Subject: Rotary stage for our inspection cells

Hello,

We run lens inspection and laser marking cells in our own plants and pay for every repair ourselves. We need a low direct-drive rotary stage, 300 a year. It turns parts under line-scan cameras, so it must turn endlessly and evenly at crawling speed, without favouring any position.

The upright stage carries 40 kg. Some stages stand on edge; there, reckon with 196 N across the axis at the table's face. Speed is 2400 degrees a second. Our amplifiers give 2.7 A continuously and 10.8 A briefly from a 320 V bus, and are set up for 5.99 N m continuous and 23.98 N m peak. After calibration we need 10 arc seconds of accuracy and 5 of repeatability.

The room is 225 mm wide, 70 mm high and 260 mm deep, including the stage's own connectors. One person lifts it in: 8.5 kg at most. We need a clear hole of at least 22 mm through the middle.

Benches have M6 holes on a 25 mm grid or 1/4-20 holes on a 1 inch grid. Angle plates for stages on edge have plain M6 holes on the 25 mm grid. Our fixtures seat on up to 165 mm and use M6 screws, four each on circles of 50 and 100 mm in line with the stage's sides, and of 75 and 125 mm on the diagonals. Our cables need a male 9W4 and a male 25-pin D-sub, shell size B, with 4-40 posts. The drive reads 1 Vpp encoder signals.

The halls are dry and dusty, at 15 to 35 °C. Cells run two shifts, and nobody will grease anything. Technicians must be able to change sensors and cables with hand tools without opening motor or bearings. No metal within reach may become live if one layer of insulation fails.

We aim for 4,500 euros apiece.

Regards,
Cell engineering

# The design

**1. What the cells load**

- Upright: 40 kg × 9.81 = 392 N. With about 2.6 kg of turning parts the bearings carry 418 N.
- On edge: 196 N at the table's face.
- Torque: 5.99 N m / 2.7 A = 2.22 N m per ampere. At 10.8 A that gives 23.98 N m.
- Direct drive means that the motor makes all of this itself, and that any unevenness in it reaches the camera.

**2. Put the bearings inside the motor**

Stacked, a 44 mm winding, a 24 mm bearing pair and a 12 mm table already make 80 mm, against a limit of 70. I put the bearings inside the rotor, at the motor's height. The stage is then 7 mm below the winding, 44 of winding, 3 of liner and clearance and a 6 mm table web: 60 mm. The price is a wide motor, and the 225 mm width allows one with a 180 mm stator in a 200 mm base.

**3. A motor without teeth**

A toothed stator gives more torque per ampere, but its teeth pull the magnets into preferred positions. I take a smooth laminated ring with a potted layer of coils inside it.

- 18 neodymium magnets reach 138 mm in diameter. A 0.3 mm aramid band covers them, and the bore is 140 mm, so the air gap is 0.7 mm.
- Magnets 5.45 mm thick face about 9 mm of non-magnetic gap: 1.3 T × 5.45 / 14.45 = about 0.5 T.
- Half a pole's flux crosses the rotor ring's 4.5 mm wall: 0.49 T × 10.2 mm / 4.5 mm = 1.1 T. A 2.5 mm wall would see 2 T and saturate, so the ring is mild steel with 4.5 mm.
- Peak torque asks for 23.98 / 0.0696 = 345 N at the gap. Over 12,250 mm² of air gap that is 28 kPa, and 7 kPa continuously.
- At 400 rpm the back EMF is 2.22 × 41.9 / 1.5 × √3 = 107 V between phases, well below 320 V.

A key on the winding runs in a slot of the base with 0.15 mm a side. With nine pole pairs that clocks the phases to the base, which also carries the Hall sensors, within about one electrical degree.

**4. Keep 320 V away from the table**

A brush could earth the turning table, but it wears and sheds dust. I wrap the winding in two lapped polyimide liners instead, each of three layers. The base is earthed through the power plug, a ring tag and a toothed washer.

**5. Two standard bearings, preloaded**

A crossed roller ring is lower, but the motor is 44 mm high anyway, and a precision ring costs more than the price aim invites. I use a matched pair of sealed 50 × 72 × 12 angular contact bearings, greased for life, back to back.

- Their 320 N of preload lifts off at 2.83 × 320 = 905 N, against 418 N.
- Their pressure centres lie 12 + 61 × tan 25° = 40 mm apart. On edge the upper bearing carries 196 × 51 / 40 = 250 N from the load and about 20 N from the turning parts, against a rating of 12.7 kN.
- The shaft's seat is 50 js4 and the housing's 72 H6, so that fit and temperature keep the preload within what the bearings bear. I estimate 1.6 kN at most, in the cold with the tightest fits; that is still to be tested.
- Six M3 screws at 0.8 N m clamp the outer rings with about 6 × 1.3 = 8 kN. Friction of 0.1 holds 800 N against 270 N.
- A setting ring, ground for each pair, makes up a pair that is up to 0.5 mm narrow.

**6. One hollow shaft, one table**

The C45 shaft has a 26 mm bore and a 122 mm flange. Table and rotor ring are screwed to opposite sides of the flange, with eight M4 screws each, and one captive 4 mm pin clocks both.

The 190 mm aluminium table is 12 mm thick out to 136 mm, which takes in all sixteen load holes and still fits inside the winding's bore. Steel wire inserts protect these threads, since every change of fixture would wear bare aluminium. A lip under the rim runs in a recess of the base against dust.

**7. Measure on the same shaft**

The glass disc has 10,000 lines on a 64 mm track. One line is 130 arc seconds, so 5 arc seconds needs a line divided by 26, which is easy with 1 Vpp signals. One micron off centre costs 1/32,000 rad = 6.4 arc seconds. The disc is therefore centred on the turning shaft, and the rest is calibrated out.

The read head sits under the disc on a bracket. A shim chosen from six thicknesses sets its 1 mm gap.

**8. A base for both benches**

The base holds about 0.75 litre of metal. In steel it would add 3.9 kg and break the mass limit, so it is aluminium 6061. A casting would need a pattern and still be machined on every working face. At 300 a year I mill it from stress-relieved plate.

Four diagonal slots, 6.8 mm wide, have centres on squares of 150 and 152.4 mm, for M6 and 1/4-20. They lie outside the table, so the stage is bolted down complete. The left and right sides have M6 threads 100 × 25 mm apart.

**9. Plugs and leads**

Stator, Hall board and head stand still, so no wire moves. Both D-subs sit in a hollow block on the front. The leads of motor and sensors run to a window in the base and end in three plugs and the thermistor; the earth lead ends in a tag on the base's front face. Service loops let the block stand 45 mm off the base while tag, motor plug and thermistor are fitted.

Bonded into the winding, a dead thermistor would cost winding and base. It is therefore a 3 mm probe that slides 19.4 mm into a hole beside the motor socket, with its tip in the end turns. A rubber collar holds it, and pliers pull it out by the 4 mm that stand proud. Cast resin and its own tube part it from the 320 V. They also slow it, so its trip is to be tested with the winding's temperature.

**10. Making**

- Milled aluminium: base, connector block, head bracket.
- Turned aluminium: tabletop (hard anodised), encoder hub.
- Turned steel: shaft, rotor ring, setting ring, retainer, preload nut. The bearing faces are ground.
- Stamped: 60 laminations of 0.5 mm. At 18,000 a year they pay for a die.
- Printed in nylon: magnet cage, too few for a mould.
- Laser-cut: bottom cover, head shims.
- Etched and placed: Hall board.
- Bought: winding, liners, magnets, bearings, disc, read head, plugs, inserts and screws.

**11. Assembly and service**

1. Bond the stator and lower it into the base; fit two set screws.
2. Fit setting ring, bearings and retainer.
3. Build the rotor on the shaft and lower it on a guide, because the magnets pull.
4. From below: preload nut, hub, disc, shim, read head, Hall board.
5. Solder the harness to both D-subs on the bench and fit them in the block. Feed its cables through the window, fit tag, motor plug and thermistor, and screw on the block.
6. Plug in the sensors, clip the cables, close the cover.
7. Fit the table; run in and calibrate.

For repairs the stage comes off its bench, and six cover screws open the read head, Hall board and cables. Two more release the block, which is changed together with its soldered harness and the thermistor on it.

**12. Check**

| Target | Verdict |
|---|---|
| 40 kg upright | met for a centred load: 418 N against 905 N at lift-off; how far off centre it may sit is still to be worked out from the preload |
| 196 N on edge | met: 270 N on the upper bearing and an estimated 1.6 kN of preload at most stay below 1.9 kN even if simply added, against a rating of 12.7 kN |
| 2400 degrees a second | met on voltage at steady speed: 107 V of 320 V; for peak torque at that speed, the winding's own drop has to be added from its resistance and inductance |
| 5.99 and 23.98 N m | to be tested, with winding temperature and the thermistor's trip |
| Even turning | endless, since no wire turns and there is no stop; no teeth to cog; evenness to be tested |
| 10 and 5 arc seconds | to be tested |
| 225 × 260 × 70 mm | met: 200 × 230.2 × 60 |
| 8.5 kg | met: 7.6 kg |
| 22 mm hole | met: 26 mm |
| 165 mm seat | met: 185 mm inside the chamfer |
| Benches, angle plates, fixtures, plugs | met: slots on 150 and 152.4 mm squares; M6 side threads 100 × 25 mm apart; four M6 each on 50 and 100 mm in line, 75 and 125 mm on the diagonals; male 9W4 and 25-pin, shell B, 4-40 posts |
| Two shifts without greasing | to be tested |
| Dust, 15 to 35 °C | to be tested |
| Sensors and cables by hand tools | met for read head, Hall board, thermistor and cables |
| Insulation | to be tested at 3 kV |
| 4,500 euros | not costed; prices for bought and made pieces at 300 a year are needed before release; standard bearings, a base from plate and a printed cage serve it |

One weak spot that I do not accept:

- There is no brake. Without power the table coasts, and on edge an unbalanced load swings. At 196 N the motor holds only 5.99 / 196 = 31 mm of offset continuously. No stage may go on edge until its fixture is balanced about the axis, both loaded and empty, within the 196 N; this rule has yet to be written into the manual that goes with each stage. Every cell needs a guard that stays locked until the table stands still. This need is missed so far: the guard belongs to the buyer's cells, and its lock, the standstill signal and the coasting time have to be worked out with the buyer. The model has no guard.

Weak spots that I accept:

- The dust lip does not touch, so it stops no liquid.
- The winding is bonded in, so a burnt one costs the base too.
- New bearings mean taking out head, hub, table and rotor.
- The block's walls beside its screw bores are only 0.6 mm.

design.py (build123d, millimetres) builds the pieces and their assembly, and ends with product, the parts list, where each made piece names the folder of its shop programs. Its other words: bodies: what moves as one, the first standing still; joins: how the copies of a body hold; joints: a tree, each at 0 in the pose drawn; flexible: thin and springy; cables: drawn only; order: each copy with the way it comes from, and how far; show: about six seconds of the product at work; stands: false if it is held, hung or bolted down; mounted: what a wall, door or bench holds; in_place: wound, tied or threaded where it sits; carries: the load of its use; yearly: how many are made in a year; spec: the ratings, loads, sizes and flows of such a product; drives: what moves each axis; tools: tool points with their payload; tolerances: datums, sizes and fits that matter, by piece. Part 1 of 2:

FILE: design.py
"""Low-profile direct-drive rotary stage, 200 mm size: a slotless motor, a duplex bearing pair and an optical encoder on one hollow shaft."""

import math

from build123d import *


# ---- Stage
HEIGHT = 60
APERTURE = 26
TABLE_ANGLE = -1
LEAD_IN = 0.5  # chamfer on seats, spigots and bores
PILOT_PLAY = 0.05  # comes off the spigots of table and hub
RING_PLAY = 0.1  # at the large pilots: flange, retainer and setting ring
GLUE_LINE = 0.05

# ---- Metric threads: pitch, tap drill, clearance hole
PITCH = {2: 0.4, 2.5: 0.45, 3: 0.5, 4: 0.7, 6: 1}
TAP_DRILL = {2: 1.6, 2.5: 2.05, 3: 2.5, 4: 3.3, 6: 5}
CLEARANCE = {2: 2.2, 2.5: 3, 3: 3.4, 4: 4.5}
RUN_OUT = 2  # pitches of drilled hole under a blind thread
DRILL_POINT = 140

# ---- Base, outside
BASE_W = 200
BASE_H = 45.5
BASE_CORNER_R = 117  # the corners are arcs about the axis
BASE_CHAMFER = 3.2
MOUNT_SQUARES = (150, 152.4)  # metric and inch breadboard; each diagonal slot has a centre on both
MOUNT_HOLE = 6.8  # slot's width, for M6 or 1/4-20
MOUNT_BORE = 11.2  # oblong counterbore's width, for a cap screw on a small washer, ISO 7092
MOUNT_SEAT_Z = 19
MOUNT_CHAMFER = 0.3
SIDE_THREAD = 6  # for mounting on edge
SIDE_PITCH = 100
SIDE_ROWS = (8, 33)
SIDE_DEPTH = 10

# ---- Base, motor room
MOUTH_D = 186  # the table's dust lip runs in it
STATOR_D = 180
STATOR_Z = 14  # the floor, and the shoulder under the laminations
WELL_OD = 176  # trough for the lower end turns
WELL_ID = 138
WELL_Z = 6
BOSS_D = 93
BOSS_Z = 39.9
BEARING_Z = 17  # lower face of the pair
SHOULDER_D = 67
KEYWAY_W = 30  # down the front of the stator bore; the winding's key clocks the phases to the Hall board in it
KEYWAY_Y = (-92.3, -80)

# ---- Base, underside
COVER_Z = 2.5  # depth of the cover's recess
POCKET_D = 74  # encoder pocket
POCKET_Z = 11.5
BAY_END = 66.5  # read head bay, along +x
BAY_W = 30.1  # guides the head bracket
GALLERY_R = 60.5  # cable gallery round the front half
GALLERY_W = 11
GALLERY_Z = 8.5
HALL_PLAY = 0.5  # round the Hall board in its bay, along -x
HALL_WINDOW = 16.5  # the bay's outer end is open to the magnets
CLIP_ANGLES = (240, 300)
CLIP_BAY_W = 12
CLIP_BAY_R = 50  # centre of its inner end
CHANNEL_W = 34  # from the gallery to the window
CHANNEL_Y = (-96, -54)
WINDOW_Z = (4, 17)  # through the front wall; a finger reaches the motor plug in it
WINDOW_DEPTH = 10
POCKET_R = 5.2  # corners left by a 10 mm cutter
SMALL_R = 3.2  # corners left by a 6 mm cutter
EARTH_AT = (23, 30.5)  # x and z of the M4 earth screw on the front face
EARTH_DEPTH = 8.5
M3_DEPTH = 7.5  # blind M3 threads

# ---- Tabletop
TABLE_D = 190
TABLE_T = 12  # face to the shaft's flange
TABLE_GAP = 0.7  # rim over the base
TABLE_CHAMFER = 2.5
APERTURE_CHAMFER = 1.3
TABLE_HUB_D = 136
TABLE_RELIEF = (78, 0.3)  # round the spigot, so that the table bears under its screws: diameter, depth
TABLE_WEB = 6  # 3 clear of the upper end turns
LIP_OD = 185  # dust lip
LIP_ID = 181  # clear of the laminations
LIP_H = 1.6
SPIGOT_D = 34
SPIGOT_H = 7
LOAD_CIRCLES = ((50, 0), (75, 45), (100, 0), (125, 45))  # M6 load holes, four on each: diameter, first angle
INSERT_D = 7.3  # DIN 8140 holding thread for an M6 wire insert
INSERT_DRILL = 6.3
INSERT_L = 6
INSERT_SUNK = 0.7
INSERT_TAP_DEPTH = 8.3
INSERT_DRILL_DEPTH = 9.9
TABLE_SCREW_PCD = 111
TABLE_SCREWS = 8
TABLE_SCREW_ANGLE = 22.5
TABLE_BORE = 8
TABLE_BORE_DEPTH = 4.8
TABLE_BORE_CHAMFER = 0.2
DOWEL_D = 4  # clocks table and rotor on the flange
DOWEL_L = 12
DOWEL_R = 54
DOWEL_ANGLE = 11.25
DOWEL_PRESS = 0.02  # in the flange
DOWEL_HOLE = 4.1  # slip hole in table and rotor ring
DOWEL_DEPTH = 4.5  # both are blind, so that the pin is captive

# ---- Bearings: sealed angular contact 71910, 25 degrees, back to back; their 320 N of preload lifts off at 900 N
BEARING_D = 50  # seat ground to js4, and 0 to 4 microns tight in the measured bores, so that the preload stays as sold
SEAT_JS4 = 0.0035  # each way, to ISO 286
BEARING_OD = 72  # seat bored to H6, so that a warm base leaves the preload alone; the retainer clamps the rings
BEARING_B = 12
BALL_D = 6.35
BALLS = 25
SEAL_T = 0.9
SEAL_SUNK = 0.4  # under the bearing's face
SEAL_GAP = 0.2  # round the inner ring
SETTING_T = 2  # ground to suit the measured pair, which may be 0.5 narrow; sets the retainer's and the table's gap
SETTING_ID = 61  # runs close round the nut, and roofs the encoder disc
GUTTER = (62.6, 67.6)  # keeps what oil the nut flings off
GUTTER_FLOOR = 0.8
GUTTER_RIM = 1.5  # height of its inner wall
RETAINER_T = 3
RETAINER_STEP = 1  # sits over the outer ring, 0.1 clear of the boss
RETAINER_PCD = 82.5
RETAINER_SCREWS = 6
RETAINER_DEPTH = 8.5  # of its threads in the boss

# ---- Shaft and preload nut
FLANGE_D = 122
FLANGE_T = 4.5
COLLAR_D = 56  # bears on the upper inner ring
RELIEF_W = 2
SEAT_RELIEF_D = 49.4
NUT_THREAD = 48  # M48 x 1
NUT_PITCH = 1
THREAD_RELIEF_D = 46.4
THREAD_CHAMFER = 0.8
SHAFT_Z = 11.5  # its lower end
NUT_D = 60
NUT_T = 5
NUT_PIN_D = 3  # for a face pin spanner
NUT_PIN_PCD = 54
NUT_PINS = 4
NUT_PIN_DEPTH = 3

# ---- Motor: slotless, 18 poles, 180 x 44
LAMINATION_T = 0.5
LAMINATIONS = 60
YOKE_ID = 156
NOTCH_W = 4.6  # the set screws key the stack in these
NOTCH_R = 89  # floor of the notch
NOTCH_CORNER = 0.4
LINER_T = 0.25  # three layers of film: reinforced insulation toward table, rotor, Hall board and signal cables
WINDING_PLAY = 0.1  # glue line inside the liner
LINER_LAP = 5  # of the two liners, at the top of the bore
STATOR_ID = 140  # inside the bore liner
WINDING_L = 44
WINDING_Z = 7
FLARE_D = 173  # the lead end is flared over the stack
END_TURN_R = 2.5
COILS = 27  # lapped, two sides each
COIL_SEAM = 0.6
THERMISTOR_D = 3
THERMISTOR_L = 19.4  # into the key; its tip lies in the end turns
THERMISTOR_OUT = 4  # for the pliers that pull it
THERMISTOR_PLAY = 0.05  # a side
THERMISTOR_COLLAR = (4, 3)  # rubber, tight in the mouth of the hole: diameter, length
THERMISTOR_X = 6  # beside the motor socket
KEY_PLAY = 0.15  # a side: one electrical degree
MOTOR_X = -4.5  # middle of the motor socket
MOTOR_SOCKET = (12.65, 9.9, 4.4)  # Micro-Fit 3.0 header 43650, one row of 3 ways, potted into the key: wide, deep, high
MOTOR_SOCKET_CHAMFER = 1  # beside its mouth
MOTOR_RAMP = (1.4, 2.8, 1.4)  # the header's catch: wide, long, high
MOTOR_RAMP_BACK = 3.6  # its steep face behind the mouth
MOTOR_Z = 10.4  # middle of socket and thermistor; the latch hangs under the plug, clear of the window's sill
MOTOR_WAYS = 3  # phases A, B, C
MOTOR_PITCH = 3
MOTOR_PLUG_OUT = 7.5
MOTOR_PLUG = (9.85, 5.3)  # Micro-Fit 3.0 plug 43645: wide, high
LATCH = (4, 5, 3)  # on the plug: wide, reach over the header, height over it
LATCH_T = 1  # arm, post and hook
LATCH_POST = 3.5  # in front of the header's mouth
LATCH_BITE = 0.8  # behind the catch
LATCH_NOTCH = (6, 5.5)  # in the key's underside: wide, deep
POLES = 18
MAGNET_OD = 138
MAGNET_L = 28
MAGNET_ARC = 17  # degrees
CAGE_OD = 137  # its fingers keep the magnets' pitch
CAGE_RING_H = 3.5
CAGE_FINGER_L = 4
CAGE_PLAY = 0.2  # a side
BAND_T = 0.3  # leaves an air gap of 0.7
ROTOR_Z = 15
ROTOR_OD = 127
ROTOR_ID = 118
ROTOR_COLLAR_D = 129  # the magnets stop on it
ROTOR_LIP_ID = 97
ROTOR_LIP_T = 6
ROTOR_RIM_H = 3  # register round the flange
ROTOR_PCD = 107
ROTOR_SCREWS = 8

# ---- Encoder: glass disc, 10000 lines of 20 microns, and a reflective head
TRACK_D = 64
DISC_OD = 68
DISC_ID = 48
DISC_T = 1.5
DISC_GLUE = 0.3  # elastic adhesive, Shore A 40, in the bore and on the face: it takes up the hub's growth
HUB_LAND_D = 52  # the glass lies dry on this land
HUB_FLANGE_D = 61
HUB_FLANGE_T = 1.5  # at the land
HUB_T = 4.3
HUB_TUBE_D = 30  # pilot above, aperture tube below
HUB_PILOT_H = 2
HUB_TUBE_H = 6.4
HUB_PCD = 38.5
HUB_SCREWS = 4
HEAD_GAP = 1
HEAD_X = (-4.5, 17)  # ends of the head's board from the track
HEAD_W = 14
HEAD_T = 1.6
SENSOR = (6, 7, 1.3)
HEAD_HOLE_X = 8  # from the track
HEAD_HOLE_PITCH = 8
HEAD_SOCKET = (10, 4.25, 2.95)  # JST SH, 8 ways: wide, deep, high
BRACKET_L = 30
BRACKET_W = 9
BRACKET_SEAT = 1  # the head lies between two cheeks
BRACKET_PLAY = 0.1
BRACKET_SCREW_PITCH = 22
BRACKET_SLIDE = 1  # radial adjustment
SHIM_T = 0.6  # sets the head's gap: chosen from 0.3, 0.4, 0.5, 0.6, 0.8 and 1
SHIM_L = 29.5
SHIM_R = 1

# ---- Hall board, x along a radius from the axis
HALL_T = 1.6
HALL_X = 37.5  # inner edge
HALL_R = 69  # outer edge
HALL_W = 38
HALL_CORNER = 5.5
HALL_HOLE_X = 41.5  # under the bearing boss
HALL_HOLE_PITCH = 16
HALL_HOLE = 3.2
HALL_SENSOR_R = 66  # under the magnets' ends
HALL_SOCKET = (9.5, 4.05, 4.25)  # JST GH, 5 ways: wide, deep, high
SOCKET_WALL = 0.6
PLUG_GRIP = 0.04  # a cable plug is so much wider than its socket
PLUG_OUT = 2.25  # what a cable plug stands out of its socket

# ---- Bottom cover
COVER_D = 148
COVER_T = 2
COVER_PLAY = 0.3
COVER_HOLE = 31  # the hub's tube runs in it
TONGUE_W = 53
TONGUE_Y = -97.5
COVER_PCD = 100
TONGUE_SCREW = (21, -92.5)
COVER_THREAD_DEPTH = 7

# ---- Connector block, x across, y up, z out of the base's front face
BLOCK_W = 62.2
BLOCK_H = 38.1
BLOCK_T = 25.4
BLOCK_Z = 21.5  # its middle above the floor
BLOCK_FRONT = 1.5
BLOCK_ROOM = (58, 35)
LUG_X = 19.5
LUG_H = 7.2
BLOCK_SCREW_PITCH = 48.2
BLOCK_BORE = 6
BLOCK_GRIP = 6  # under the screws' heads
BLOCK_PIN_D = 2.5
BLOCK_PIN_L = 8
BLOCK_PIN_PITCH = 57
BLOCK_PIN_PRESS = 0.01  # in the base
BLOCK_PIN_HOLE = 2.6
BLOCK_PIN_OUT = 3
ROW_PITCH = 20.4
CUT_OUT = (41.4, 10.4)
CUT_OUT_R = 1.6
LABEL = (50.8, 12.7, 0.1)
LABEL_R = 1.5

# ---- D-sub plugs, shell size B to IEC 60807
DSUB_FLANGE = (53.04, 12.55, 0.8)
DSUB_POST_PITCH = 47.04
DSUB_MOUTH = (38.96, 8.36, 5.9)
DSUB_MOUTH_R = 2.6
DSUB_SLANT = 10
DSUB_WALL = 0.4
DSUB_BACK = 4
DSUB_NUT = (5, 3)  # clinch nuts behind the flange
DIMPLES = 7
DIMPLE = (1.8, 2, 0.2)
DIMPLE_PITCH = 3.9
PIN_D = 1
PIN_PITCH = 2.77
PIN_ROWS = 2.84
PIN_OUT = 5.2
PIN_CUP = 3.5
POWER_PIN_D = 3.6
POWER_PIN_PITCH = 6.86
POWER_CUP = 5.5
POST_THREAD = 2.85  # 4-40 UNC
POST_PITCH = 0.635
POST_HOLE = 3.1
POST_AF = 4.75
POST_H = 4.8
POST_CHAMFER = 0.4
POST_STUD = 6
POST_DEPTH = 4

# ---- Earth tag, the washers that bite through the anodising, and the cable clips
TAG_RING, TAG_HOLE, TAG_T, TAG_NECK, TAG_BARREL_D, TAG_BARREL_X, TAG_BARREL_L = 8, 4.3, 0.75, 2.8, 3.3, 6.2, 4.8  # crimp ring terminal M4
SLEEVE_D, SLEEVE_X, SLEEVE_L = 4.3, 7, 10
WASHER_D, WASHER_T, WASHER_TEETH = 8, 0.5, 8
SAFETY_D, SAFETY_HOLE, SAFETY_T = 5.5, 3.2, 0.45
CLIP_D, CLIP_W, CLIP_T, CLIP_BEND, CLIP_HOLE, CLIP_HX, CLIP_END, CLIP_GAP = 3, 10, 1.2, 1, 4.4, 9.5, 14.5, 0.2

# ---- Screw heads: diameter, height, key
CAP_HEAD = {3: (5.5, 3, 2.5), 4: (7, 4, 3)}
BUTTON_HEAD = {3: (5.7, 1.65, 2), 4: (7.6, 2.2, 2.5)}
SUNK_HEAD = {2.5: (5.6, 1.55, 1.5), 3: (6.72, 1.86, 2)}
PAN_HEAD = (4, 1.6, 2.2)  # M2: diameter, height, cross recess
SET_SCREW_L = 8

# ---- Worked out from the sizes above
STACK_H = LAMINATIONS * LAMINATION_T
MOUTH_Z = STATOR_Z + STACK_H
TABLE_Z = HEIGHT - TABLE_T
RIM_H = HEIGHT - BASE_H - TABLE_GAP
FLANGE_Z = TABLE_Z - FLANGE_T
SETTING_Z = BEARING_Z - SETTING_T
BEARING_TOP = BEARING_Z + 2 * BEARING_B
RETAINER_Z = BEARING_TOP - RETAINER_STEP
SHAFT_L = TABLE_Z - SHAFT_Z
ROTOR_SEAT = FLANGE_Z - ROTOR_Z
ROTOR_L = ROTOR_SEAT + ROTOR_RIM_H
LINER_OD = YOKE_ID - 2 * GLUE_LINE
WINDING_ID = STATOR_ID + 2 * (LINER_T + GLUE_LINE)
KEY_Y = KEYWAY_Y[0] + KEY_PLAY
WAYS_X = [MOTOR_X + (k - (MOTOR_WAYS - 1) / 2) * MOTOR_PITCH for k in range(MOTOR_WAYS)]
MOUNT_R = sum(MOUNT_SQUARES) / 2 / math.sqrt(2)
MOUNT_SLIDE = (MOUNT_SQUARES[1] - MOUNT_SQUARES[0]) / math.sqrt(2)
HALL_Z = POCKET_Z - HALL_T
HALL_BAY = (HALL_R + HALL_PLAY, HALL_W + 2 * HALL_PLAY)
DISC_Z = SHAFT_Z - HUB_FLANGE_T - DISC_T
HEAD_Z = DISC_Z - HEAD_GAP - SENSOR[2]
BRACKET_X = TRACK_D / 2 + HEAD_HOLE_X
BRACKET_Z = POCKET_Z - SHIM_T
BRACKET_T = BRACKET_Z - HEAD_Z + BRACKET_SEAT
DOWEL_Z = FLANGE_Z + (FLANGE_T - DOWEL_L) / 2
DSUB_Z = BLOCK_T - BLOCK_FRONT
DSUB_DEPTH = DSUB_FLANGE[2] + DSUB_BACK
FRONT = Plane.XZ.offset(BASE_W / 2)
SIDES = [Plane.YZ.offset(BASE_W / 2), Plane.YZ.rotated((0, 0, 180)).offset(BASE_W / 2)]
HANGING = (Align.CENTER, Align.CENTER, Align.MAX)
STANDING = (Align.CENTER, Align.CENTER, Align.MIN)


def polar(radius, angle):
    return radius * math.cos(math.radians(angle)), radius * math.sin(math.radians(angle))


def circle_of(diameter, count, first=0):
    return [polar(diameter / 2, first + k * 360 / count) for k in range(count)]


def pair(pitch, y=0):
    return [(-pitch / 2, y), (pitch / 2, y)]


MOUNT_ANGLES = range(45, 360, 90)
SIDE_HOLES = [at for z in SIDE_ROWS for at in pair(SIDE_PITCH, z)]
RETAINER_HOLES = circle_of(RETAINER_PCD, RETAINER_SCREWS, 30)
HALL_HOLES = [(HALL_HOLE_X, y) for y, _ in pair(HALL_HOLE_PITCH)]
BRACKET_HOLES = [(0, y) for y, _ in pair(BRACKET_SCREW_PITCH)]
HEAD_HOLES = [(0, y) for y, _ in pair(HEAD_HOLE_PITCH)]
BAY_HOLES = [(BRACKET_X, y) for _, y in BRACKET_HOLES] + [(-x, y) for x, y in HALL_HOLES]
CLIP_HOLES = [polar(GALLERY_R - CLIP_HX, angle) for angle in CLIP_ANGLES]
COVER_HOLES = circle_of(COVER_PCD, 4, 45) + pair(2 * TONGUE_SCREW[0], TONGUE_SCREW[1])
LOAD_HOLES = [at for diameter, first in LOAD_CIRCLES for at in circle_of(diameter, 4, first)]
TABLE_HOLES = circle_of(TABLE_SCREW_PCD, TABLE_SCREWS, TABLE_SCREW_ANGLE)
ROTOR_HOLES = circle_of(ROTOR_PCD, ROTOR_SCREWS)
HUB_HOLES = circle_of(HUB_PCD, HUB_SCREWS)
NUT_HOLES = circle_of(NUT_PIN_PCD, NUT_PINS)
DOWEL_AT = polar(DOWEL_R, DOWEL_ANGLE)
ROWS = (ROW_PITCH / 2, -ROW_PITCH / 2)  # power plug above, feedback plug below
POST_HOLES = [at for y in ROWS for at in pair(DSUB_POST_PITCH, y)]
FEEDBACK_PINS = [((k - 6) * PIN_PITCH, PIN_ROWS / 2) for k in range(13)] + [((k - 5.5) * PIN_PITCH, -PIN_ROWS / 2) for k in range(12)]
POWER_PINS = [(k * POWER_PIN_PITCH, 0) for k in (-2, -1, 0, 2)]  # 9W4: A1, A2, A3, then the five small pins, then A4
SMALL_PINS = [(POWER_PIN_PITCH + k * PIN_PITCH / 2, PIN_ROWS / 2 * (1 if k % 2 else -1)) for k in range(-2, 3)]


def half_section(*corners):
    """The face to revolve about z, from corners (diameter, height) or (diameter, height, chamfer)."""
    with BuildSketch() as section:
        Polygon(*[(corner[0] / 2, corner[1]) for corner in corners], align=None)
        for diameter, height, size in (corner for corner in corners if len(corner) == 3):
            chamfer(section.vertices().sort_by_distance((diameter / 2, height, 0))[0], size)
    return Plane.XZ * section.sketch


def point_of(drill):
    return drill / 2 / math.tan(math.radians(DRILL_POINT / 2))


def blind_hole(drill, depth, thread=None, thread_depth=0):
    """What a drill, and then a tap or reamer, takes out below z = 0."""
    mouth = [(thread, 0), (thread, -thread_depth), (drill, -thread_depth)] if thread else [(drill, 0)]
    with BuildPart() as hole:
        revolve(half_section((0, 0), *mouth, (drill, -depth), (0, -depth - point_of(drill))), Axis.Z)
    return hole.part


def tapped(thread, depth):
    return blind_hole(TAP_DRILL[thread], depth + RUN_OUT * PITCH[thread], thread, depth)


def cover_outline(play):
    with BuildSketch() as outline:
        Circle(COVER_D / 2 - play)
        Rectangle(TONGUE_W - 2 * play, -TONGUE_Y - play, align=(Align.CENTER, Align.MAX))
        fillet(outline.vertices().group_by(Axis.Y)[0], POCKET_R - play)
    return outline.sketch


def mount_slots(width):
    with BuildSketch() as slots:
        for angle in MOUNT_ANGLES:
            with Locations(polar(MOUNT_R, angle)):
                SlotCenterToCenter(MOUNT_SLIDE, width, rotation=angle)
    return slots.sketch


def key_outline(play):
    with BuildSketch() as outline:
        with Locations((0, sum(KEYWAY_Y) / 2)):
            RectangleRounded(KEYWAY_W - 2 * play, KEYWAY_Y[1] - KEYWAY_Y[0] - 2 * play, POCKET_R - play)
    return outline.sketch


# ======== Made pieces


def make_base():
    pin_depth = BLOCK_PIN_L - BLOCK_PIN_OUT
    with BuildPart() as base:
        with BuildSketch():
            Rectangle(BASE_W, BASE_W)
            Circle(BASE_CORNER_R, mode=Mode.INTERSECT)
        extrude(amount=BASE_H)
        chamfer(base.edges().group_by(Axis.Z)[-1], BASE_CHAMFER)
        # Motor room, bearing boss and encoder pocket
        revolve(half_section(
            (0, 0), (POCKET_D, 0), (POCKET_D, POCKET_Z), (SHOULDER_D, POCKET_Z), (SHOULDER_D, SETTING_Z), (BEARING_OD, SETTING_Z),
            (BEARING_OD, BOSS_Z, LEAD_IN), (BOSS_D, BOSS_Z, LEAD_IN), (BOSS_D, STATOR_Z), (WELL_ID, STATOR_Z), (WELL_ID, WELL_Z),
            (WELL_OD, WELL_Z), (WELL_OD, STATOR_Z), (STATOR_D, STATOR_Z), (STATOR_D, MOUTH_Z, LEAD_IN), (MOUTH_D, MOUTH_Z),
            (MOUTH_D, BASE_H), (0, BASE_H)), Axis.Z, mode=Mode.SUBTRACT)
        extrude(Plane.XY.offset(WELL_Z) * key_outline(0), amount=BASE_H, mode=Mode.SUBTRACT)
        # Underside: cover recess, bays for read head and Hall board, and cable ways
        extrude(cover_outline(0), amount=COVER_Z, mode=Mode.SUBTRACT)
        with BuildSketch():
            RectangleRounded(BAY_END, BAY_W, POCKET_R, align=(Align.MIN, Align.CENTER))
            RectangleRounded(*HALL_BAY, POCKET_R, align=(Align.MAX, Align.CENTER))
        extrude(amount=POCKET_Z, mode=Mode.SUBTRACT)
        with BuildSketch(Plane.XY.offset(POCKET_Z)):  # the Hall latches look through the floor
            with Locations((-HALL_BAY[0], 0)):
                RectangleRounded(HALL_WINDOW, HALL_BAY[1], POCKET_R, align=(Align.MIN, Align.CENTER))
        extrude(amount=STATOR_Z - POCKET_Z, mode=Mode.SUBTRACT)
        with BuildSketch():
            Circle(GALLERY_R + GALLERY_W / 2)
            Circle(GALLERY_R - GALLERY_W / 2, mode=Mode.SUBTRACT)
            Rectangle(BASE_W, BASE_W, align=(Align.CENTER, Align.MAX), mode=Mode.INTERSECT)
            for angle in CLIP_ANGLES:
                with Locations(polar((CLIP_BAY_R + GALLERY_R) / 2, angle)):
                    SlotCenterToCenter(GALLERY_R - CLIP_BAY_R, CLIP_BAY_W, rotation=angle)
            with Locations((0, sum(CHANNEL_Y) / 2)):
                RectangleRounded(CHANNEL_W, CHANNEL_Y[1] - CHANNEL_Y[0], POCKET_R)
        extrude(amount=GALLERY_Z, mode=Mode.SUBTRACT)
        with BuildSketch(FRONT):  # window to the connector block
            with Locations((0, sum(WINDOW_Z) / 2)):
                RectangleRounded(CHANNEL_W, WINDOW_Z[1] - WINDOW_Z[0], SMALL_R)
        extrude(amount=-WINDOW_DEPTH, mode=Mode.SUBTRACT)
        chamfer(base.faces().sort_by(Axis.Y)[0].inner_wires()[0].edges(), LEAD_IN)  # the leads pass this edge
        # Mounting slots and their counterbores
        extrude(mount_slots(MOUNT_HOLE), amount=MOUNT_SEAT_Z, mode=Mode.SUBTRACT)
        extrude(Plane.XY.offset(MOUNT_SEAT_Z) * mount_slots(MOUNT_BORE), amount=BASE_H, mode=Mode.SUBTRACT)
        mouths = base.faces().sort_by(Axis.Z)[-1].inner_wires().sort_by(SortBy.LENGTH)[:len(MOUNT_ANGLES)]
        chamfer(mouths.edges(), MOUNT_CHAMFER)
        # Threads for retainer, Hall board, clips, cover and head bracket
        with Locations(*[(x, y, BOSS_Z) for x, y in RETAINER_HOLES]):
            add(tapped(3, RETAINER_DEPTH), mode=Mode.SUBTRACT)
        with Locations(*[(x, y, STATOR_Z) for x, y in CLIP_HOLES]):
            Hole(4 / 2, STATOR_Z)
        with Locations(*[Location((x, y, COVER_Z), (180, 0, 0)) for x, y in COVER_HOLES]):
            add(tapped(2.5, COVER_THREAD_DEPTH), mode=Mode.SUBTRACT)
        with Locations(*[Location((x, y, POCKET_Z), (180, 0, 0)) for x, y in BAY_HOLES]):
            add(tapped(3, M3_DEPTH), mode=Mode.SUBTRACT)
        with Locations(FRONT):  # block screws, earth screw and block pins
            with Locations(*pair(BLOCK_SCREW_PITCH, BLOCK_Z)):
                add(tapped(3, M3_DEPTH), mode=Mode.SUBTRACT)
            with Locations(EARTH_AT):
                add(tapped(4, EARTH_DEPTH), mode=Mode.SUBTRACT)
            with Locations(*pair(BLOCK_PIN_PITCH, BLOCK_Z)):
                add(blind_hole(BLOCK_PIN_D - 0.2, pin_depth + 1, BLOCK_PIN_D - BLOCK_PIN_PRESS, pin_depth), mode=Mode.SUBTRACT)
        with Locations(*SIDES):  # edge mounting holes and the stator's set screws
            with Locations(*SIDE_HOLES):
                add(tapped(SIDE_THREAD, SIDE_DEPTH), mode=Mode.SUBTRACT)
            with Locations((0, SIDE_ROWS[1])):
                Hole(4 / 2, (BASE_W - WELL_OD) / 2)
    return base.part


def make_tabletop():
    """z = 0 is the face that lies on the shaft's flange."""
    rim, web, spigot = TABLE_T - RIM_H, TABLE_T - TABLE_WEB, SPIGOT_D - PILOT_PLAY
    with BuildPart() as table:
        revolve(half_section(
            (APERTURE, TABLE_T, APERTURE_CHAMFER), (APERTURE, -SPIGOT_H), (spigot, -SPIGOT_H, LEAD_IN), (spigot, TABLE_RELIEF[1]), TABLE_RELIEF,
            (TABLE_RELIEF[0], 0), (TABLE_HUB_D, 0), (TABLE_HUB_D, web), (LIP_ID, web), (LIP_ID, rim - LIP_H), (LIP_OD, rim - LIP_H), (LIP_OD, rim),
            (TABLE_D, rim), (TABLE_D, TABLE_T, TABLE_CHAMFER)), Axis.Z)
        with Locations(*[(x, y, TABLE_T) for x, y in LOAD_HOLES]):
            add(blind_hole(INSERT_DRILL, INSERT_DRILL_DEPTH, INSERT_D, INSERT_TAP_DEPTH), mode=Mode.SUBTRACT)
        with Locations(*[(x, y, TABLE_T) for x, y in TABLE_HOLES]):
            CounterBoreHole(CLEARANCE[4] / 2, TABLE_BORE / 2, TABLE_BORE_DEPTH)
            CounterSinkHole(TABLE_BORE / 2, TABLE_BORE / 2 + TABLE_BORE_CHAMFER, TABLE_BORE_DEPTH, 90)
        with Locations(Location((*DOWEL_AT, 0), (180, 0, 0))):
            add(blind_hole(DOWEL_HOLE, DOWEL_DEPTH), mode=Mode.SUBTRACT)
    return table.part


def make_shaft():
    """z = 0 is its lower end."""
    thread, collar, flange = BEARING_Z - SHAFT_Z, BEARING_TOP - SHAFT_Z, FLANGE_Z - SHAFT_Z
    socket, pilot, rim = SHAFT_L - SPIGOT_H - LEAD_IN, HUB_PILOT_H + LEAD_IN, FLANGE_D - RING_PLAY
    with BuildPart() as shaft:
        revolve(half_section(
            (APERTURE, pilot), (HUB_TUBE_D, pilot), (HUB_TUBE_D, 0, LEAD_IN), (NUT_THREAD, 0, THREAD_CHAMFER), (NUT_THREAD, thread),
            (THREAD_RELIEF_D, thread), (THREAD_RELIEF_D, thread + RELIEF_W), (BEARING_D, thread + RELIEF_W, LEAD_IN),
            (BEARING_D, collar - RELIEF_W), (SEAT_RELIEF_D, collar - RELIEF_W), (SEAT_RELIEF_D, collar), (COLLAR_D, collar),
            (COLLAR_D, flange), (rim, flange, LEAD_IN), (rim, SHAFT_L, LEAD_IN), (SPIGOT_D, SHAFT_L, LEAD_IN), (SPIGOT_D, socket),
            (APERTURE, socket)), Axis.Z)
        with Locations(*TABLE_HOLES, *ROTOR_HOLES):
            Hole(4 / 2)
        with Locations(DOWEL_AT):
            Hole((DOWEL_D - DOWEL_PRESS) / 2)
        with Locations(*[Location((x, y, 0), (180, 0, 0)) for x, y in HUB_HOLES]):
            add(tapped(3, M3_DEPTH), mode=Mode.SUBTRACT)
    return shaft.part


def make_rotor_ring():
    lip = ROTOR_SEAT - ROTOR_LIP_T
    with BuildPart() as ring:
        revolve(half_section(
            (ROTOR_ID, 0, LEAD_IN), (ROTOR_OD, 0, LEAD_IN), (ROTOR_OD, MAGNET_L), (ROTOR_COLLAR_D, MAGNET_L), (ROTOR_COLLAR_D, ROTOR_L, LEAD_IN),
            (FLANGE_D, ROTOR_L, LEAD_IN), (FLANGE_D, ROTOR_SEAT), (ROTOR_LIP_ID, ROTOR_SEAT), (ROTOR_LIP_ID, lip), (ROTOR_ID, lip)), Axis.Z)
        with Locations(*ROTOR_HOLES, *TABLE_HOLES):  # its own screws, and room for the tips of the table's
            Hole(CLEARANCE[4] / 2)
        with Locations((*DOWEL_AT, ROTOR_SEAT)):
            add(blind_hole(DOWEL_HOLE, DOWEL_DEPTH), mode=Mode.SUBTRACT)
    return ring.part


def make_magnet_cage():
    """A ring round the rotor's collar, with a finger in each gap; z = 0 is the magnets' upper end."""
    root, ring = ROTOR_OD + 2 * CAGE_PLAY, ROTOR_COLLAR_D + 2 * CAGE_PLAY
    play = math.degrees(2 * CAGE_PLAY / root)
    with BuildPart() as finger:
        revolve(half_section((root, -CAGE_FINGER_L), (CAGE_OD, -CAGE_FINGER_L, LEAD_IN), (CAGE_OD, 0), (root, 0)), Axis.Z, 360 / POLES - MAGNET_ARC - 2 * play)
    with BuildPart() as cage:
        revolve(half_section((ring, 0), (CAGE_OD, 0), (CAGE_OD, CAGE_RING_H), (ring, CAGE_RING_H, LEAD_IN)), Axis.Z)
        with PolarLocations(0, POLES, MAGNET_ARC + play):
            add(finger.part)
    return cage.part


def make_setting_ring():
    outer = BEARING_OD - RING_PLAY
    with BuildPart() as ring:
        revolve(half_section(
            (SETTING_ID, 0), (outer, 0, LEAD_IN), (outer, SETTING_T), (GUTTER[1], SETTING_T), (GUTTER[1], GUTTER_FLOOR), (GUTTER[0], GUTTER_FLOOR),
            (GUTTER[0], GUTTER_RIM), (SETTING_ID, GUTTER_RIM)), Axis.Z)
    return ring.part


def make_bearing_retainer():
    pilot = BEARING_OD + RING_PLAY
    with BuildPart() as retainer:
        revolve(half_section(
            (pilot, 0, LEAD_IN), (BOSS_D, 0), (BOSS_D, RETAINER_T, LEAD_IN), (SHOULDER_D, RETAINER_T, LEAD_IN), (SHOULDER_D, RETAINER_STEP),
            (pilot, RETAINER_STEP)), Axis.Z)
        with Locations(*[(x, y, RETAINER_T) for x, y in RETAINER_HOLES]):
            CounterSinkHole(CLEARANCE[3] / 2, SUNK_HEAD[3][0] / 2, counter_sink_angle=90)
    return retainer.part


def make_preload_nut():
    with BuildPart() as nut:
        revolve(half_section((NUT_THREAD, 0), (NUT_D, 0, LEAD_IN), (NUT_D, NUT_T, LEAD_IN), (NUT_THREAD, NUT_T)), Axis.Z)
        with Locations(*[Location((x, y, 0), (180, 0, 0)) for x, y in NUT_HOLES]):
            add(blind_hole(NUT_PIN_D, NUT_PIN_DEPTH), mode=Mode.SUBTRACT)
    return nut.part


def make_encoder_hub():
    """z = 0 is the face that lies on the shaft's end."""
    pilot, seat, end, glued = HUB_TUBE_D - PILOT_PLAY, DISC_ID - 2 * DISC_GLUE, -HUB_T - HUB_TUBE_H, DISC_GLUE - HUB_FLANGE_T
    with BuildPart() as hub:
        revolve(half_section(
            (APERTURE, end, LEAD_IN), (HUB_TUBE_D, end, LEAD_IN), (HUB_TUBE_D, -HUB_T), (seat, -HUB_T, LEAD_IN), (seat, -HUB_FLANGE_T),
            (HUB_LAND_D, -HUB_FLANGE_T), (HUB_LAND_D, glued), (HUB_FLANGE_D, glued), (HUB_FLANGE_D, 0), (pilot, 0), (pilot, HUB_PILOT_H, LEAD_IN),
            (APERTURE, HUB_PILOT_H)), Axis.Z)
        with Locations(*HUB_HOLES):
            Hole(CLEARANCE[3] / 2)
    return hub.part


def make_head_bracket():
    """z = 0 is the face that lies on the shim."""
    with BuildPart() as bracket:
        Box(BRACKET_W, BRACKET_L, BRACKET_T, align=HANGING)
        chamfer(bracket.edges().filter_by(Axis.Z), LEAD_IN)
        with Locations((0, 0, -BRACKET_T)):
            Box(BRACKET_W, HEAD_W + BRACKET_PLAY, BRACKET_SEAT, align=STANDING, mode=Mode.SUBTRACT)
        with BuildSketch():
            with Locations(*BRACKET_HOLES):
                SlotCenterToCenter(BRACKET_SLIDE, CLEARANCE[3])
        extrude(amount=-BRACKET_T, mode=Mode.SUBTRACT)
        with Locations(*HEAD_HOLES):
            Hole(2 / 2)
    return bracket.part


def make_head_shim():
    with BuildPart() as shim:
        with BuildSketch():
            RectangleRounded(BRACKET_W, SHIM_L, SHIM_R)
        extrude(amount=SHIM_T)
        with Locations(*BRACKET_HOLES):
            Hole(CLEARANCE[3] / 2)
    return shim.part


def make_lamination():
    with BuildPart() as lamination:
        with BuildSketch():
            Circle(STATOR_D / 2 - GLUE_LINE)
            Circle(YOKE_ID / 2, mode=Mode.SUBTRACT)
            with PolarLocations(NOTCH_R, 2, 90):
                RectangleRounded(NOTCH_W, NOTCH_W, NOTCH_CORNER, align=(Align.MIN, Align.CENTER), mode=Mode.SUBTRACT)
        extrude(amount=LAMINATION_T)
    return lamination.part


def make_hall_board():
    """The bare board; the stage's axis is its origin."""
    with BuildPart() as board:
        with BuildSketch():
            with Locations((HALL_X, 0)):
                RectangleRounded(HALL_R - HALL_X, HALL_W, HALL_CORNER, align=(Align.MIN, Align.CENTER))
            Circle(HALL_R, mode=Mode.INTERSECT)
        extrude(amount=HALL_T)
        with Locations(*HALL_HOLES):
            Hole(HALL_HOLE / 2)
    return board.part


def make_bottom_cover():
    with BuildPart() as cover:
        extrude(cover_outline(COVER_PLAY), amount=COVER_T)
        Hole(COVER_HOLE / 2)
        with Locations(*[Location((x, y, 0), (180, 0, 0)) for x, y in COVER_HOLES]):
            CounterSinkHole(CLEARANCE[2.5] / 2, SUNK_HEAD[2.5][0] / 2, counter_sink_angle=90)
    return cover.part


def make_connector_block():
    row_h = (BLOCK_ROOM[1] - LUG_H) / 2
    with BuildPart() as block:
        Box(BLOCK_W, BLOCK_H, BLOCK_T, align=STANDING)
        with BuildSketch():  # a room behind each plug, joined between the two screw lugs
            with GridLocations(0, row_h + LUG_H, 1, 2):
                RectangleRounded(BLOCK_ROOM[0], row_h, SMALL_R)
            Rectangle(2 * LUG_X, ROW_PITCH)
        extrude(amount=DSUB_Z, mode=Mode.SUBTRACT)
        with BuildSketch(Plane.XY.offset(BLOCK_T)):  # rear-mount cut-outs for D-sub shell B
            with GridLocations(0, ROW_PITCH, 1, 2):
                RectangleRounded(*CUT_OUT, CUT_OUT_R)
            with Locations(*POST_HOLES):
                Circle(POST_HOLE / 2)
        extrude(amount=-BLOCK_FRONT, mode=Mode.SUBTRACT)
        with Locations(*[(x, y, BLOCK_T) for x, y in pair(BLOCK_SCREW_PITCH)]):
            CounterBoreHole(CLEARANCE[3] / 2, BLOCK_BORE / 2, BLOCK_T - BLOCK_GRIP)
        with Locations(*[Location((x, y, 0), (180, 0, 0)) for x, y in pair(BLOCK_PIN_PITCH)]):
            add(blind_hole(BLOCK_PIN_HOLE, BLOCK_PIN_OUT + 1), mode=Mode.SUBTRACT)
    return block.part


# ======== Bought pieces: motor, bearings, encoder


def make_winding():
    """27 flat coils, lapped into a cylinder and potted; the mould indexes them to the key that it casts. z = 0 is the lead end."""
    flare, outer = STATOR_Z - LINER_T - WINDING_Z, LINER_OD - 2 * (LINER_T + WINDING_PLAY)
    lap, relief, step = 360 / COILS, WINDING_ID + 2 * LINER_T, WINDING_L - LINER_LAP
    wide, deep, high = MOTOR_SOCKET
    middle = MOTOR_Z - WINDING_Z
    with BuildPart() as winding:
        revolve(half_section(
            (WINDING_ID, 0), (FLARE_D, 0), (FLARE_D, flare), (outer, flare), (outer, WINDING_L), (relief, WINDING_L), (relief, step), (WINDING_ID, step)), Axis.Z)
        ends = winding.edges().filter_by(GeomType.CIRCLE).group_by(Axis.Z)
        fillet(ends[0] + ends[-1], END_TURN_R)
        with Locations((0, 0, flare)):  # seams between the coil sides
            with PolarLocations(WINDING_ID / 2, 2 * COILS):
                Box(2 * COIL_SEAM, COIL_SEAM, STACK_H, align=STANDING, mode=Mode.SUBTRACT)
        for z, diameter, skew in ((0, FLARE_D, 50), (WINDING_L, outer, 70)):  # seams between the lapped end turns
            with Locations((0, 0, z)):
                with PolarLocations((WINDING_ID + diameter) / 4, COILS, lap / 2):
                    Box(FLARE_D - WINDING_ID, COIL_SEAM, 2 * COIL_SEAM, rotation=(0, 0, skew), mode=Mode.SUBTRACT)
        with BuildPart() as key:
            extrude(key_outline(KEY_PLAY), amount=flare)
            chamfer(key.edges().group_by(Axis.Z)[0], LEAD_IN)
        with Locations((MOTOR_X, KEY_Y, middle)):  # seat of the motor socket, and the notch that leaves its catch free
            Box(wide + 2 * GLUE_LINE, deep, high + 2 * GLUE_LINE, align=(Align.CENTER, Align.MIN, Align.CENTER), mode=Mode.SUBTRACT)
            Box(*LATCH_NOTCH, middle, align=(Align.CENTER, Align.MIN, Align.MAX), mode=Mode.SUBTRACT)
        with Locations(Location((THERMISTOR_X, KEY_Y, middle), (90, 0, 0))):  # the thermistor's hole, and the seat of its collar
            Hole(THERMISTOR_D / 2 + THERMISTOR_PLAY, THERMISTOR_L)
            Hole((THERMISTOR_COLLAR[0] - PLUG_GRIP) / 2, THERMISTOR_COLLAR[1])
    return winding.part


def make_liner():
    """Cuffed under the stack, and folded over the upper end turns into the bore; z = 0 is the stack's lower face."""
    inner, end, lip = LINER_OD - 2 * LINER_T, WINDING_Z + WINDING_L - STATOR_Z, STATOR_ID + 2 * LINER_T
    with BuildPart() as liner:
        revolve(half_section(
            (inner, -LINER_T), (FLARE_D + 1, -LINER_T), (FLARE_D + 1, 0), (LINER_OD, 0), (LINER_OD, end + LINER_T), (lip, end + LINER_T),
            (lip, end - LINER_LAP), (lip + 2 * LINER_T, end - LINER_LAP), (lip + 2 * LINER_T, end), (inner, end)), Axis.Z)
    return liner.part


def make_bore_liner():
    """Lines the winding's bore, and is cuffed under the lower end turns; z = 0 is the winding's lead end."""
    outer, top = STATOR_ID + 2 * LINER_T, WINDING_L + LINER_T
    with BuildPart() as liner:
        revolve(half_section((STATOR_ID, -LINER_T), (FLARE_D, -LINER_T), (FLARE_D, 0), (outer, 0), (outer, top), (STATOR_ID, top)), Axis.Z)
    return liner.part


def make_thermistor():
    """A probe with a rubber collar; z = 0 is the key's front face."""
    with BuildPart() as probe:
        with Locations((0, 0, THERMISTOR_OUT)):
            Cylinder(THERMISTOR_D / 2, THERMISTOR_OUT + THERMISTOR_L, align=HANGING)
        fillet(probe.edges().sort_by(Axis.Z)[0], THERMISTOR_D / 3)
        Cylinder(THERMISTOR_COLLAR[0] / 2, THERMISTOR_COLLAR[1], align=HANGING)
    return probe.part


def make_magnet():
    inner = ROTOR_OD + 2 * GLUE_LINE
    with BuildPart() as magnet:
        revolve(half_section((inner, 0), (MAGNET_OD, 0), (MAGNET_OD, MAGNET_L), (inner, MAGNET_L)), Axis.Z, MAGNET_ARC)
    return magnet.part


def make_south_magnet():  # the same arc, magnetised the other way
    return make_magnet()


def make_magnet_band():
    with BuildPart() as band:
        Cylinder(MAGNET_OD / 2 + BAND_T, MAGNET_L, align=STANDING)
        Hole(MAGNET_OD / 2)
    return band.part


BALL_CIRCLE = (BEARING_D + BEARING_OD) / 2
INNER_RING_OD = BALL_CIRCLE - BALL_D * 0.6


def bearing_ring(bore, outer, lip):
    """A ring with the balls' groove; lip is the diameter next to the balls at the top."""
    with BuildPart() as ring:
        with BuildSketch(Plane.XZ):
            with Locations(((bore + outer) / 4, BEARING_B / 2)):
                Rectangle((outer - bore) / 2, BEARING_B)
            chamfer(vertices(), BEARING_B * 0.04)
            with Locations((BALL_CIRCLE / 2, BEARING_B / 2)):
                Circle(BALL_D * 0.52, mode=Mode.SUBTRACT)
                Rectangle(lip - BALL_CIRCLE, BEARING_B / 2, align=(Align.CENTER, Align.MIN), mode=Mode.SUBTRACT)
        revolve(axis=Axis.Z)
    return ring.part


def make_bearing_outer_ring():
    with BuildPart() as ring:
        add(bearing_ring(BALL_CIRCLE + BALL_D * 0.6, BEARING_OD, SHOULDER_D))
        Cylinder(SHOULDER_D / 2, SEAL_SUNK + SEAL_T, align=STANDING, mode=Mode.SUBTRACT)  # the seal's seat in the full shoulder
    return ring.part


def make_bearing_inner_ring():
    return bearing_ring(BEARING_D, INNER_RING_OD, BALL_CIRCLE + BALL_D * 0.5)


def make_bearing_seal():
    with BuildPart() as seal:
        Cylinder(SHOULDER_D / 2, SEAL_T, align=STANDING)
        Hole(INNER_RING_OD / 2 + SEAL_GAP)
    return seal.part


def make_bearing_balls():
    with BuildPart() as balls:
        with BuildSketch(Plane.XZ):  # the cage
            with Locations((BALL_CIRCLE / 2, BEARING_B / 2 + BALL_D * 0.2)):
                Rectangle(BALL_D * 0.35, BALL_D * 0.8)
        revolve(axis=Axis.Z)
        with Locations((0, 0, BEARING_B / 2)):
            with PolarLocations(BALL_CIRCLE / 2, BALLS):
                Sphere(BALL_D / 2)
    return balls.part


def make_encoder_disc():
    with BuildPart() as disc:
        Cylinder(DISC_OD / 2, DISC_T, align=STANDING)
        Hole(DISC_ID / 2)
    return disc.part


def make_read_head():
    """The origin lies under the track, on the face that meets the bracket."""
    with BuildPart() as head:
        with BuildSketch():
            with Locations((HEAD_X[0], 0)):
                RectangleRounded(HEAD_X[1] - HEAD_X[0], HEAD_W, 1, align=(Align.MIN, Align.CENTER))
        extrude(amount=-HEAD_T)
        with Locations(*[(HEAD_HOLE_X, y) for _, y in HEAD_HOLES]):
            Hole(CLEARANCE[2] / 2)
        Box(*SENSOR, align=STANDING)
    return head.part


def socket(wide, deep, high):
    """A side-entry board socket on z = 0, its mouth at the origin and open to +x, with a key rib in its floor."""
    with BuildPart() as body:
        Box(deep, wide, high, align=(Align.MAX, Align.CENTER, Align.MIN))
        with Locations((0, 0, high / 2)):
            Box(deep - SOCKET_WALL, wide - 2 * SOCKET_WALL, high - 2 * SOCKET_WALL, align=(Align.MAX, Align.CENTER, Align.CENTER), mode=Mode.SUBTRACT)
        with Locations((0, wide / 4, SOCKET_WALL)):
            Box(deep, SOCKET_WALL, SOCKET_WALL, align=(Align.MAX, Align.CENTER, Align.CENTER))
    return body.part


def cable_plug(wide, deep, high):
    """The plug of that socket, in its place."""
    with BuildPart() as body:
        with Locations((0, 0, high / 2)):
            Box(deep - SOCKET_WALL, wide - 2 * SOCKET_WALL + PLUG_GRIP, high - 2 * SOCKET_WALL, align=(Align.MAX, Align.CENTER, Align.CENTER))
            Box(PLUG_OUT, wide - SOCKET_WALL, high - SOCKET_WALL, align=(Align.MIN, Align.CENTER, Align.CENTER))
        with Locations((0, wide / 4, SOCKET_WALL)):
            Box(deep, 1.5 * SOCKET_WALL, 1.5 * SOCKET_WALL, align=(Align.MAX, Align.CENTER, Align.CENTER), mode=Mode.SUBTRACT)
    return body.part


def make_head_socket():
    return socket(*HEAD_SOCKET)


def make_head_plug():
    return cable_plug(*HEAD_SOCKET)


def make_hall_socket():
    return socket(*HALL_SOCKET)


def make_hall_plug():
    return cable_plug(*HALL_SOCKET)


def make_motor_socket():
    wide, deep, high = MOTOR_SOCKET
    cheek = (wide - MOTOR_PLUG[0]) / 2
    with BuildPart() as header:
        add(socket(MOTOR_PLUG[0], deep, high))
        with GridLocations(0, wide - cheek, 1, 2):
            Box(deep, cheek, high, align=(Align.MAX, Align.CENTER, Align.MIN))
        corners = header.edges().filter_by(Axis.Z).group_by(Axis.X)[-1].sort_by(Axis.Y)
        chamfer([corners[0], corners[-1]], MOTOR_SOCKET_CHAMFER)
        with BuildSketch(Plane.XZ):  # the catch
            with Locations((-MOTOR_RAMP_BACK, high)):
                Polygon((0, 0), (MOTOR_RAMP[1], 0), (0, MOTOR_RAMP[2]), align=None)
        extrude(amount=MOTOR_RAMP[0] / 2, both=True)
    return header.part


def make_motor_plug():
    _, deep, high = MOTOR_SOCKET
    wide, reach, top = LATCH[0], LATCH[1], high + LATCH[2]
    with BuildPart() as plug:
        add(cable_plug(MOTOR_PLUG[0], deep, high))
        with Locations((0, 0, high / 2)):
            Box(MOTOR_PLUG_OUT, *MOTOR_PLUG, align=(Align.MIN, Align.CENTER, Align.CENTER))
        with Locations((LATCH_POST, 0, top)):  # the latch rocks on its post
            Box(LATCH_T, wide, LATCH[2], align=HANGING)
        with Locations((-reach, 0, top)):
            Box(reach + MOTOR_PLUG_OUT, wide, LATCH_T, align=(Align.MIN, Align.CENTER, Align.MAX))
            Box(LATCH_T, wide, LATCH[2] - MOTOR_RAMP[2] + LATCH_BITE, align=(Align.MIN, Align.CENTER, Align.MAX))
    return plug.part


# ======== Bought pieces: plugs and small parts; a plug's origin is the middle of its flange's front face


def d_outline(grow):
    """The D of shell size B, wide side up, so much outside the mouth."""
    radius = DSUB_MOUTH_R + grow
    x, y = DSUB_MOUTH[0] / 2 - DSUB_MOUTH_R, DSUB_MOUTH[1] / 2 - DSUB_MOUTH_R
    short = x - 2 * y * math.tan(math.radians(DSUB_SLANT))
    with BuildSketch() as outline:
        Polygon((-short, -y), (short, -y), (x, y), (-x, y), align=None)
        offset(amount=radius)
    return outline.sketch


def make_dsub_shell():
    with BuildPart() as shell:
        with BuildSketch():
            RectangleRounded(*DSUB_FLANGE[:2], 1)
        extrude(amount=-DSUB_FLANGE[2])
        extrude(d_outline(DSUB_WALL), amount=DSUB_MOUTH[2], dir=(0, 0, 1))
        extrude(d_outline(2 * DSUB_WALL), amount=DSUB_DEPTH, dir=(0, 0, -1))
        extrude(d_outline(0), amount=DSUB_MOUTH[2], both=True, mode=Mode.SUBTRACT)
        with Locations((0, 0, DSUB_MOUTH[2] * 0.6)):  # earthing dimples
            with GridLocations(DIMPLE_PITCH, DSUB_MOUTH[1] + 2 * DSUB_WALL, DIMPLES, 2):
                Box(DIMPLE[0], 2 * DIMPLE[2], DIMPLE[1], mode=Mode.SUBTRACT)
        with Locations(*pair(DSUB_POST_PITCH)):
            Cylinder(DSUB_NUT[0] / 2, DSUB_FLANGE[2] + DSUB_NUT[1], align=HANGING)
            Hole(POST_THREAD / 2)
    return shell.part


def insulator(small, large=()):
    with BuildPart() as body:
        extrude(d_outline(0), amount=DSUB_DEPTH, dir=(0, 0, -1))
        for diameter, places in ((PIN_D, small), (POWER_PIN_D, large)):
            if places:
                with Locations(*places):
                    Hole(diameter / 2)
    return body.part


def make_power_insulator():
    return insulator(SMALL_PINS, POWER_PINS)


def make_feedback_insulator():
    return insulator(FEEDBACK_PINS)

def contact(diameter, cup):
    with BuildPart() as pin:
        with Locations((0, 0, PIN_OUT)):
            Cylinder(diameter / 2, PIN_OUT + DSUB_DEPTH + cup, align=HANGING)
        fillet(pin.edges().sort_by(Axis.Z)[-1], diameter * 0.4)
    return pin.part


def make_signal_pin():
    return contact(PIN_D, PIN_CUP)


def make_power_pin():
    return contact(POWER_PIN_D, POWER_CUP)


def make_jack_post():
    corners = POST_AF / math.cos(math.radians(30)) + 0.1
    with BuildPart() as post:
        with BuildSketch():
            RegularPolygon(POST_AF / 2, 6, major_radius=False)
        extrude(amount=POST_H)
        revolve(half_section((0, 0), (corners, 0), (corners, POST_H, POST_CHAMFER), (0, POST_H)), Axis.Z, mode=Mode.INTERSECT)
        Cylinder(POST_THREAD / 2, POST_STUD, align=HANGING)
        with Locations((0, 0, POST_H)):
            CounterSinkHole(POST_THREAD / 2, POST_THREAD / 2 + 0.2, POST_DEPTH, 90)
    return post.part


def make_label():
    with BuildPart() as label:
        with BuildSketch():
            RectangleRounded(*LABEL[:2], LABEL_R)
        extrude(amount=LABEL[2])
    return label.part


def make_thread_insert():
    with BuildPart() as coil:
        Cylinder(INSERT_D / 2, INSERT_L, align=HANGING)
        Hole(6 / 2)
    return coil.part


def make_earth_tag():
    """The ring lies on z = 0, and the lead leaves along +x."""
    with BuildPart() as tag:
        with BuildSketch():
            Circle(TAG_RING / 2)
            Rectangle(SLEEVE_X - 0.2, TAG_NECK, align=(Align.MIN, Align.CENTER))
            Circle(TAG_HOLE / 2, mode=Mode.SUBTRACT)
        extrude(amount=TAG_T)
        with BuildSketch(Plane.YZ.offset(TAG_BARREL_X)):
            with Locations((0, TAG_BARREL_D / 2)):
                Circle(TAG_BARREL_D / 2)
                Circle(TAG_BARREL_D / 2 - TAG_T, mode=Mode.SUBTRACT)
        extrude(amount=TAG_BARREL_L)
    return tag.part


def make_earth_tag_sleeve():
    with BuildPart() as sleeve:
        with BuildSketch(Plane.YZ.offset(SLEEVE_X)):
            with Locations((0, TAG_BARREL_D / 2)):
                Circle(SLEEVE_D / 2)
                Circle(TAG_BARREL_D / 2 + 0.03, mode=Mode.SUBTRACT)
        extrude(amount=SLEEVE_L)
    return sleeve.part


def make_toothed_washer():
    with BuildPart() as washer:
        with BuildSketch():
            Circle(WASHER_D / 2)
            Circle(TAG_HOLE / 2, mode=Mode.SUBTRACT)
            with PolarLocations(WASHER_D / 2, WASHER_TEETH):
                Circle(WASHER_D / 10, mode=Mode.SUBTRACT)
        extrude(amount=WASHER_T)
    return washer.part


def make_safety_washer():  # pressed flat
    with BuildPart() as washer:
        Cylinder(SAFETY_D / 2, SAFETY_T, align=STANDING)
        Hole(SAFETY_HOLE / 2)
    return washer.part


def make_cable_clip():
    """The cable runs along y above x = 0; the screw is at +x."""
    loop, bend = CLIP_D / 2 + CLIP_T / 2, CLIP_BEND + CLIP_T / 2
    centre, upper = loop + CLIP_T / 2, 1.5 * CLIP_T + CLIP_GAP
    fall = math.degrees(math.asin((centre - upper - bend) / (loop + bend)))
    knee = polar(loop + bend, fall)[0]
    with BuildPart() as band:
        with BuildLine(Plane.XZ) as path:
            Line((CLIP_END, CLIP_T / 2), (0, CLIP_T / 2))
            CenterArc((0, centre), loop, -90, -270 - fall)
            CenterArc((knee, upper + bend), bend, 180 - fall, 90 + fall)
            Line((knee, upper), (CLIP_END, upper))
        with BuildSketch(Plane(origin=(CLIP_END, 0, CLIP_T / 2), x_dir=(0, 1, 0), z_dir=(-1, 0, 0))):
            Rectangle(CLIP_W, CLIP_T)
        sweep(path=path.line)
        with Locations((CLIP_HX, 0)):
            Hole(CLIP_HOLE / 2)
        fillet(band.edges().filter_by(Axis.Z).group_by(Axis.X)[-1], 0.4 * CLIP_W)
    return band.part


def screw(thread, length, head, top, key):
    """A socket screw: head is the half section from the shank outward and up to the top."""
    with BuildPart() as body:
        revolve(half_section((0, -length), (thread, -length, 0.12 * thread), *head, (0, top)), Axis.Z)
        with BuildSketch(Plane.XY.offset(top)):
            RegularPolygon(key / 2, 6, major_radius=False)
        extrude(amount=-0.6 * key, mode=Mode.SUBTRACT)
    return body.part


def cap_screw(thread, length):
    diameter, height, key = CAP_HEAD[thread]
    return screw(thread, length, [(thread, 0), (diameter, 0), (diameter, height, height / 10)], height, key)


def button_screw(thread, length):
    diameter, height, key = BUTTON_HEAD[thread]
    return screw(thread, length, [(thread, 0), (diameter, 0), (diameter, height * 0.15), (diameter * 0.85, height * 0.55), (diameter * 0.45, height)], height, key)


def sunk_screw(thread, length):
    diameter, height, key = SUNK_HEAD[thread]
    return screw(thread, length, [(thread, -height), (diameter, 0)], 0, key)


def make_table_screw():
    return cap_screw(4, 12)


def make_rotor_screw():
    return cap_screw(4, 10)


def make_hub_screw():
    return cap_screw(3, 10)


def make_block_screw():
    return cap_screw(3, 12)


def make_retainer_screw():
    return sunk_screw(3, 10)


def make_cover_screw():
    return sunk_screw(2.5, 8)


def make_button_screw():
    return button_screw(3, 6)


def make_bracket_screw():
    return button_screw(3, 12)


def make_clip_screw():
    return button_screw(4, 8)


def make_earth_screw():
    return button_screw(4, 8)


def make_set_screw():
    return screw(4, SET_SCREW_L, [(4, 0)], 0, 2)


def make_head_screw():
    diameter, height, cross = PAN_HEAD
    with BuildPart() as body:
        revolve(half_section((0, -6), (2, -6, 0.24), (2, 0), (diameter, 0), (diameter, height, height / 2), (0, height)), Axis.Z)
        with Locations((0, 0, height)):
            with PolarLocations(0, 2, 0, 180):
                Box(cross, cross / 5, height * 0.6, align=HANGING, mode=Mode.SUBTRACT)
    return body.part


def dowel(diameter, length):
    with BuildPart() as pin:
        Cylinder(diameter / 2, length, align=STANDING)
        chamfer(pin.edges().filter_by(GeomType.CIRCLE), diameter / 10)
    return pin.part


def make_flange_dowel():
    return dowel(DOWEL_D, DOWEL_L)


def make_block_dowel():
    return dowel(BLOCK_PIN_D, BLOCK_PIN_L)


# ======== Places
FLIP = Rot(180, 0, 0)
TURN = Rot(0, 0, TABLE_ANGLE)
BLOCK_AT = FRONT.location * Pos(0, BLOCK_Z)
POWER_AT, FEEDBACK_AT = (BLOCK_AT * Pos(0, y, DSUB_Z) for y in ROWS)
TAG_AT = FRONT.location * Pos(*EARTH_AT, WASHER_T) * Rot(0, 0, 180)
MOTOR_SOCKET_AT = Pos(MOTOR_X, KEY_Y, MOTOR_Z + MOTOR_SOCKET[2] / 2) * Rot(0, 0, -90) * FLIP
HEAD_SOCKET_AT = Pos(TRACK_D / 2 + HEAD_X[1], 0, HEAD_Z)
HALL_SOCKET_AT = Pos(-GALLERY_R, -HALL_SOCKET[1], HALL_Z) * Rot(0, 0, -90) * FLIP
CLIPS_AT = [Rot(0, 0, angle) * Pos(GALLERY_R, 0, GALLERY_Z) * Rot(0, 180, 0) for angle in CLIP_ANGLES]
BEARINGS_AT = [Pos(0, 0, BEARING_Z + BEARING_B) * side for side in (FLIP, Location())]  # the outer rings' full shoulders meet

if __name__ == "__main__":
    lamination, magnet, south_magnet, insert = make_lamination(), make_magnet(), make_south_magnet(), make_thread_insert()
    outer_ring, inner_ring, balls, seal = make_bearing_outer_ring(), make_bearing_inner_ring(), make_bearing_balls(), make_bearing_seal()
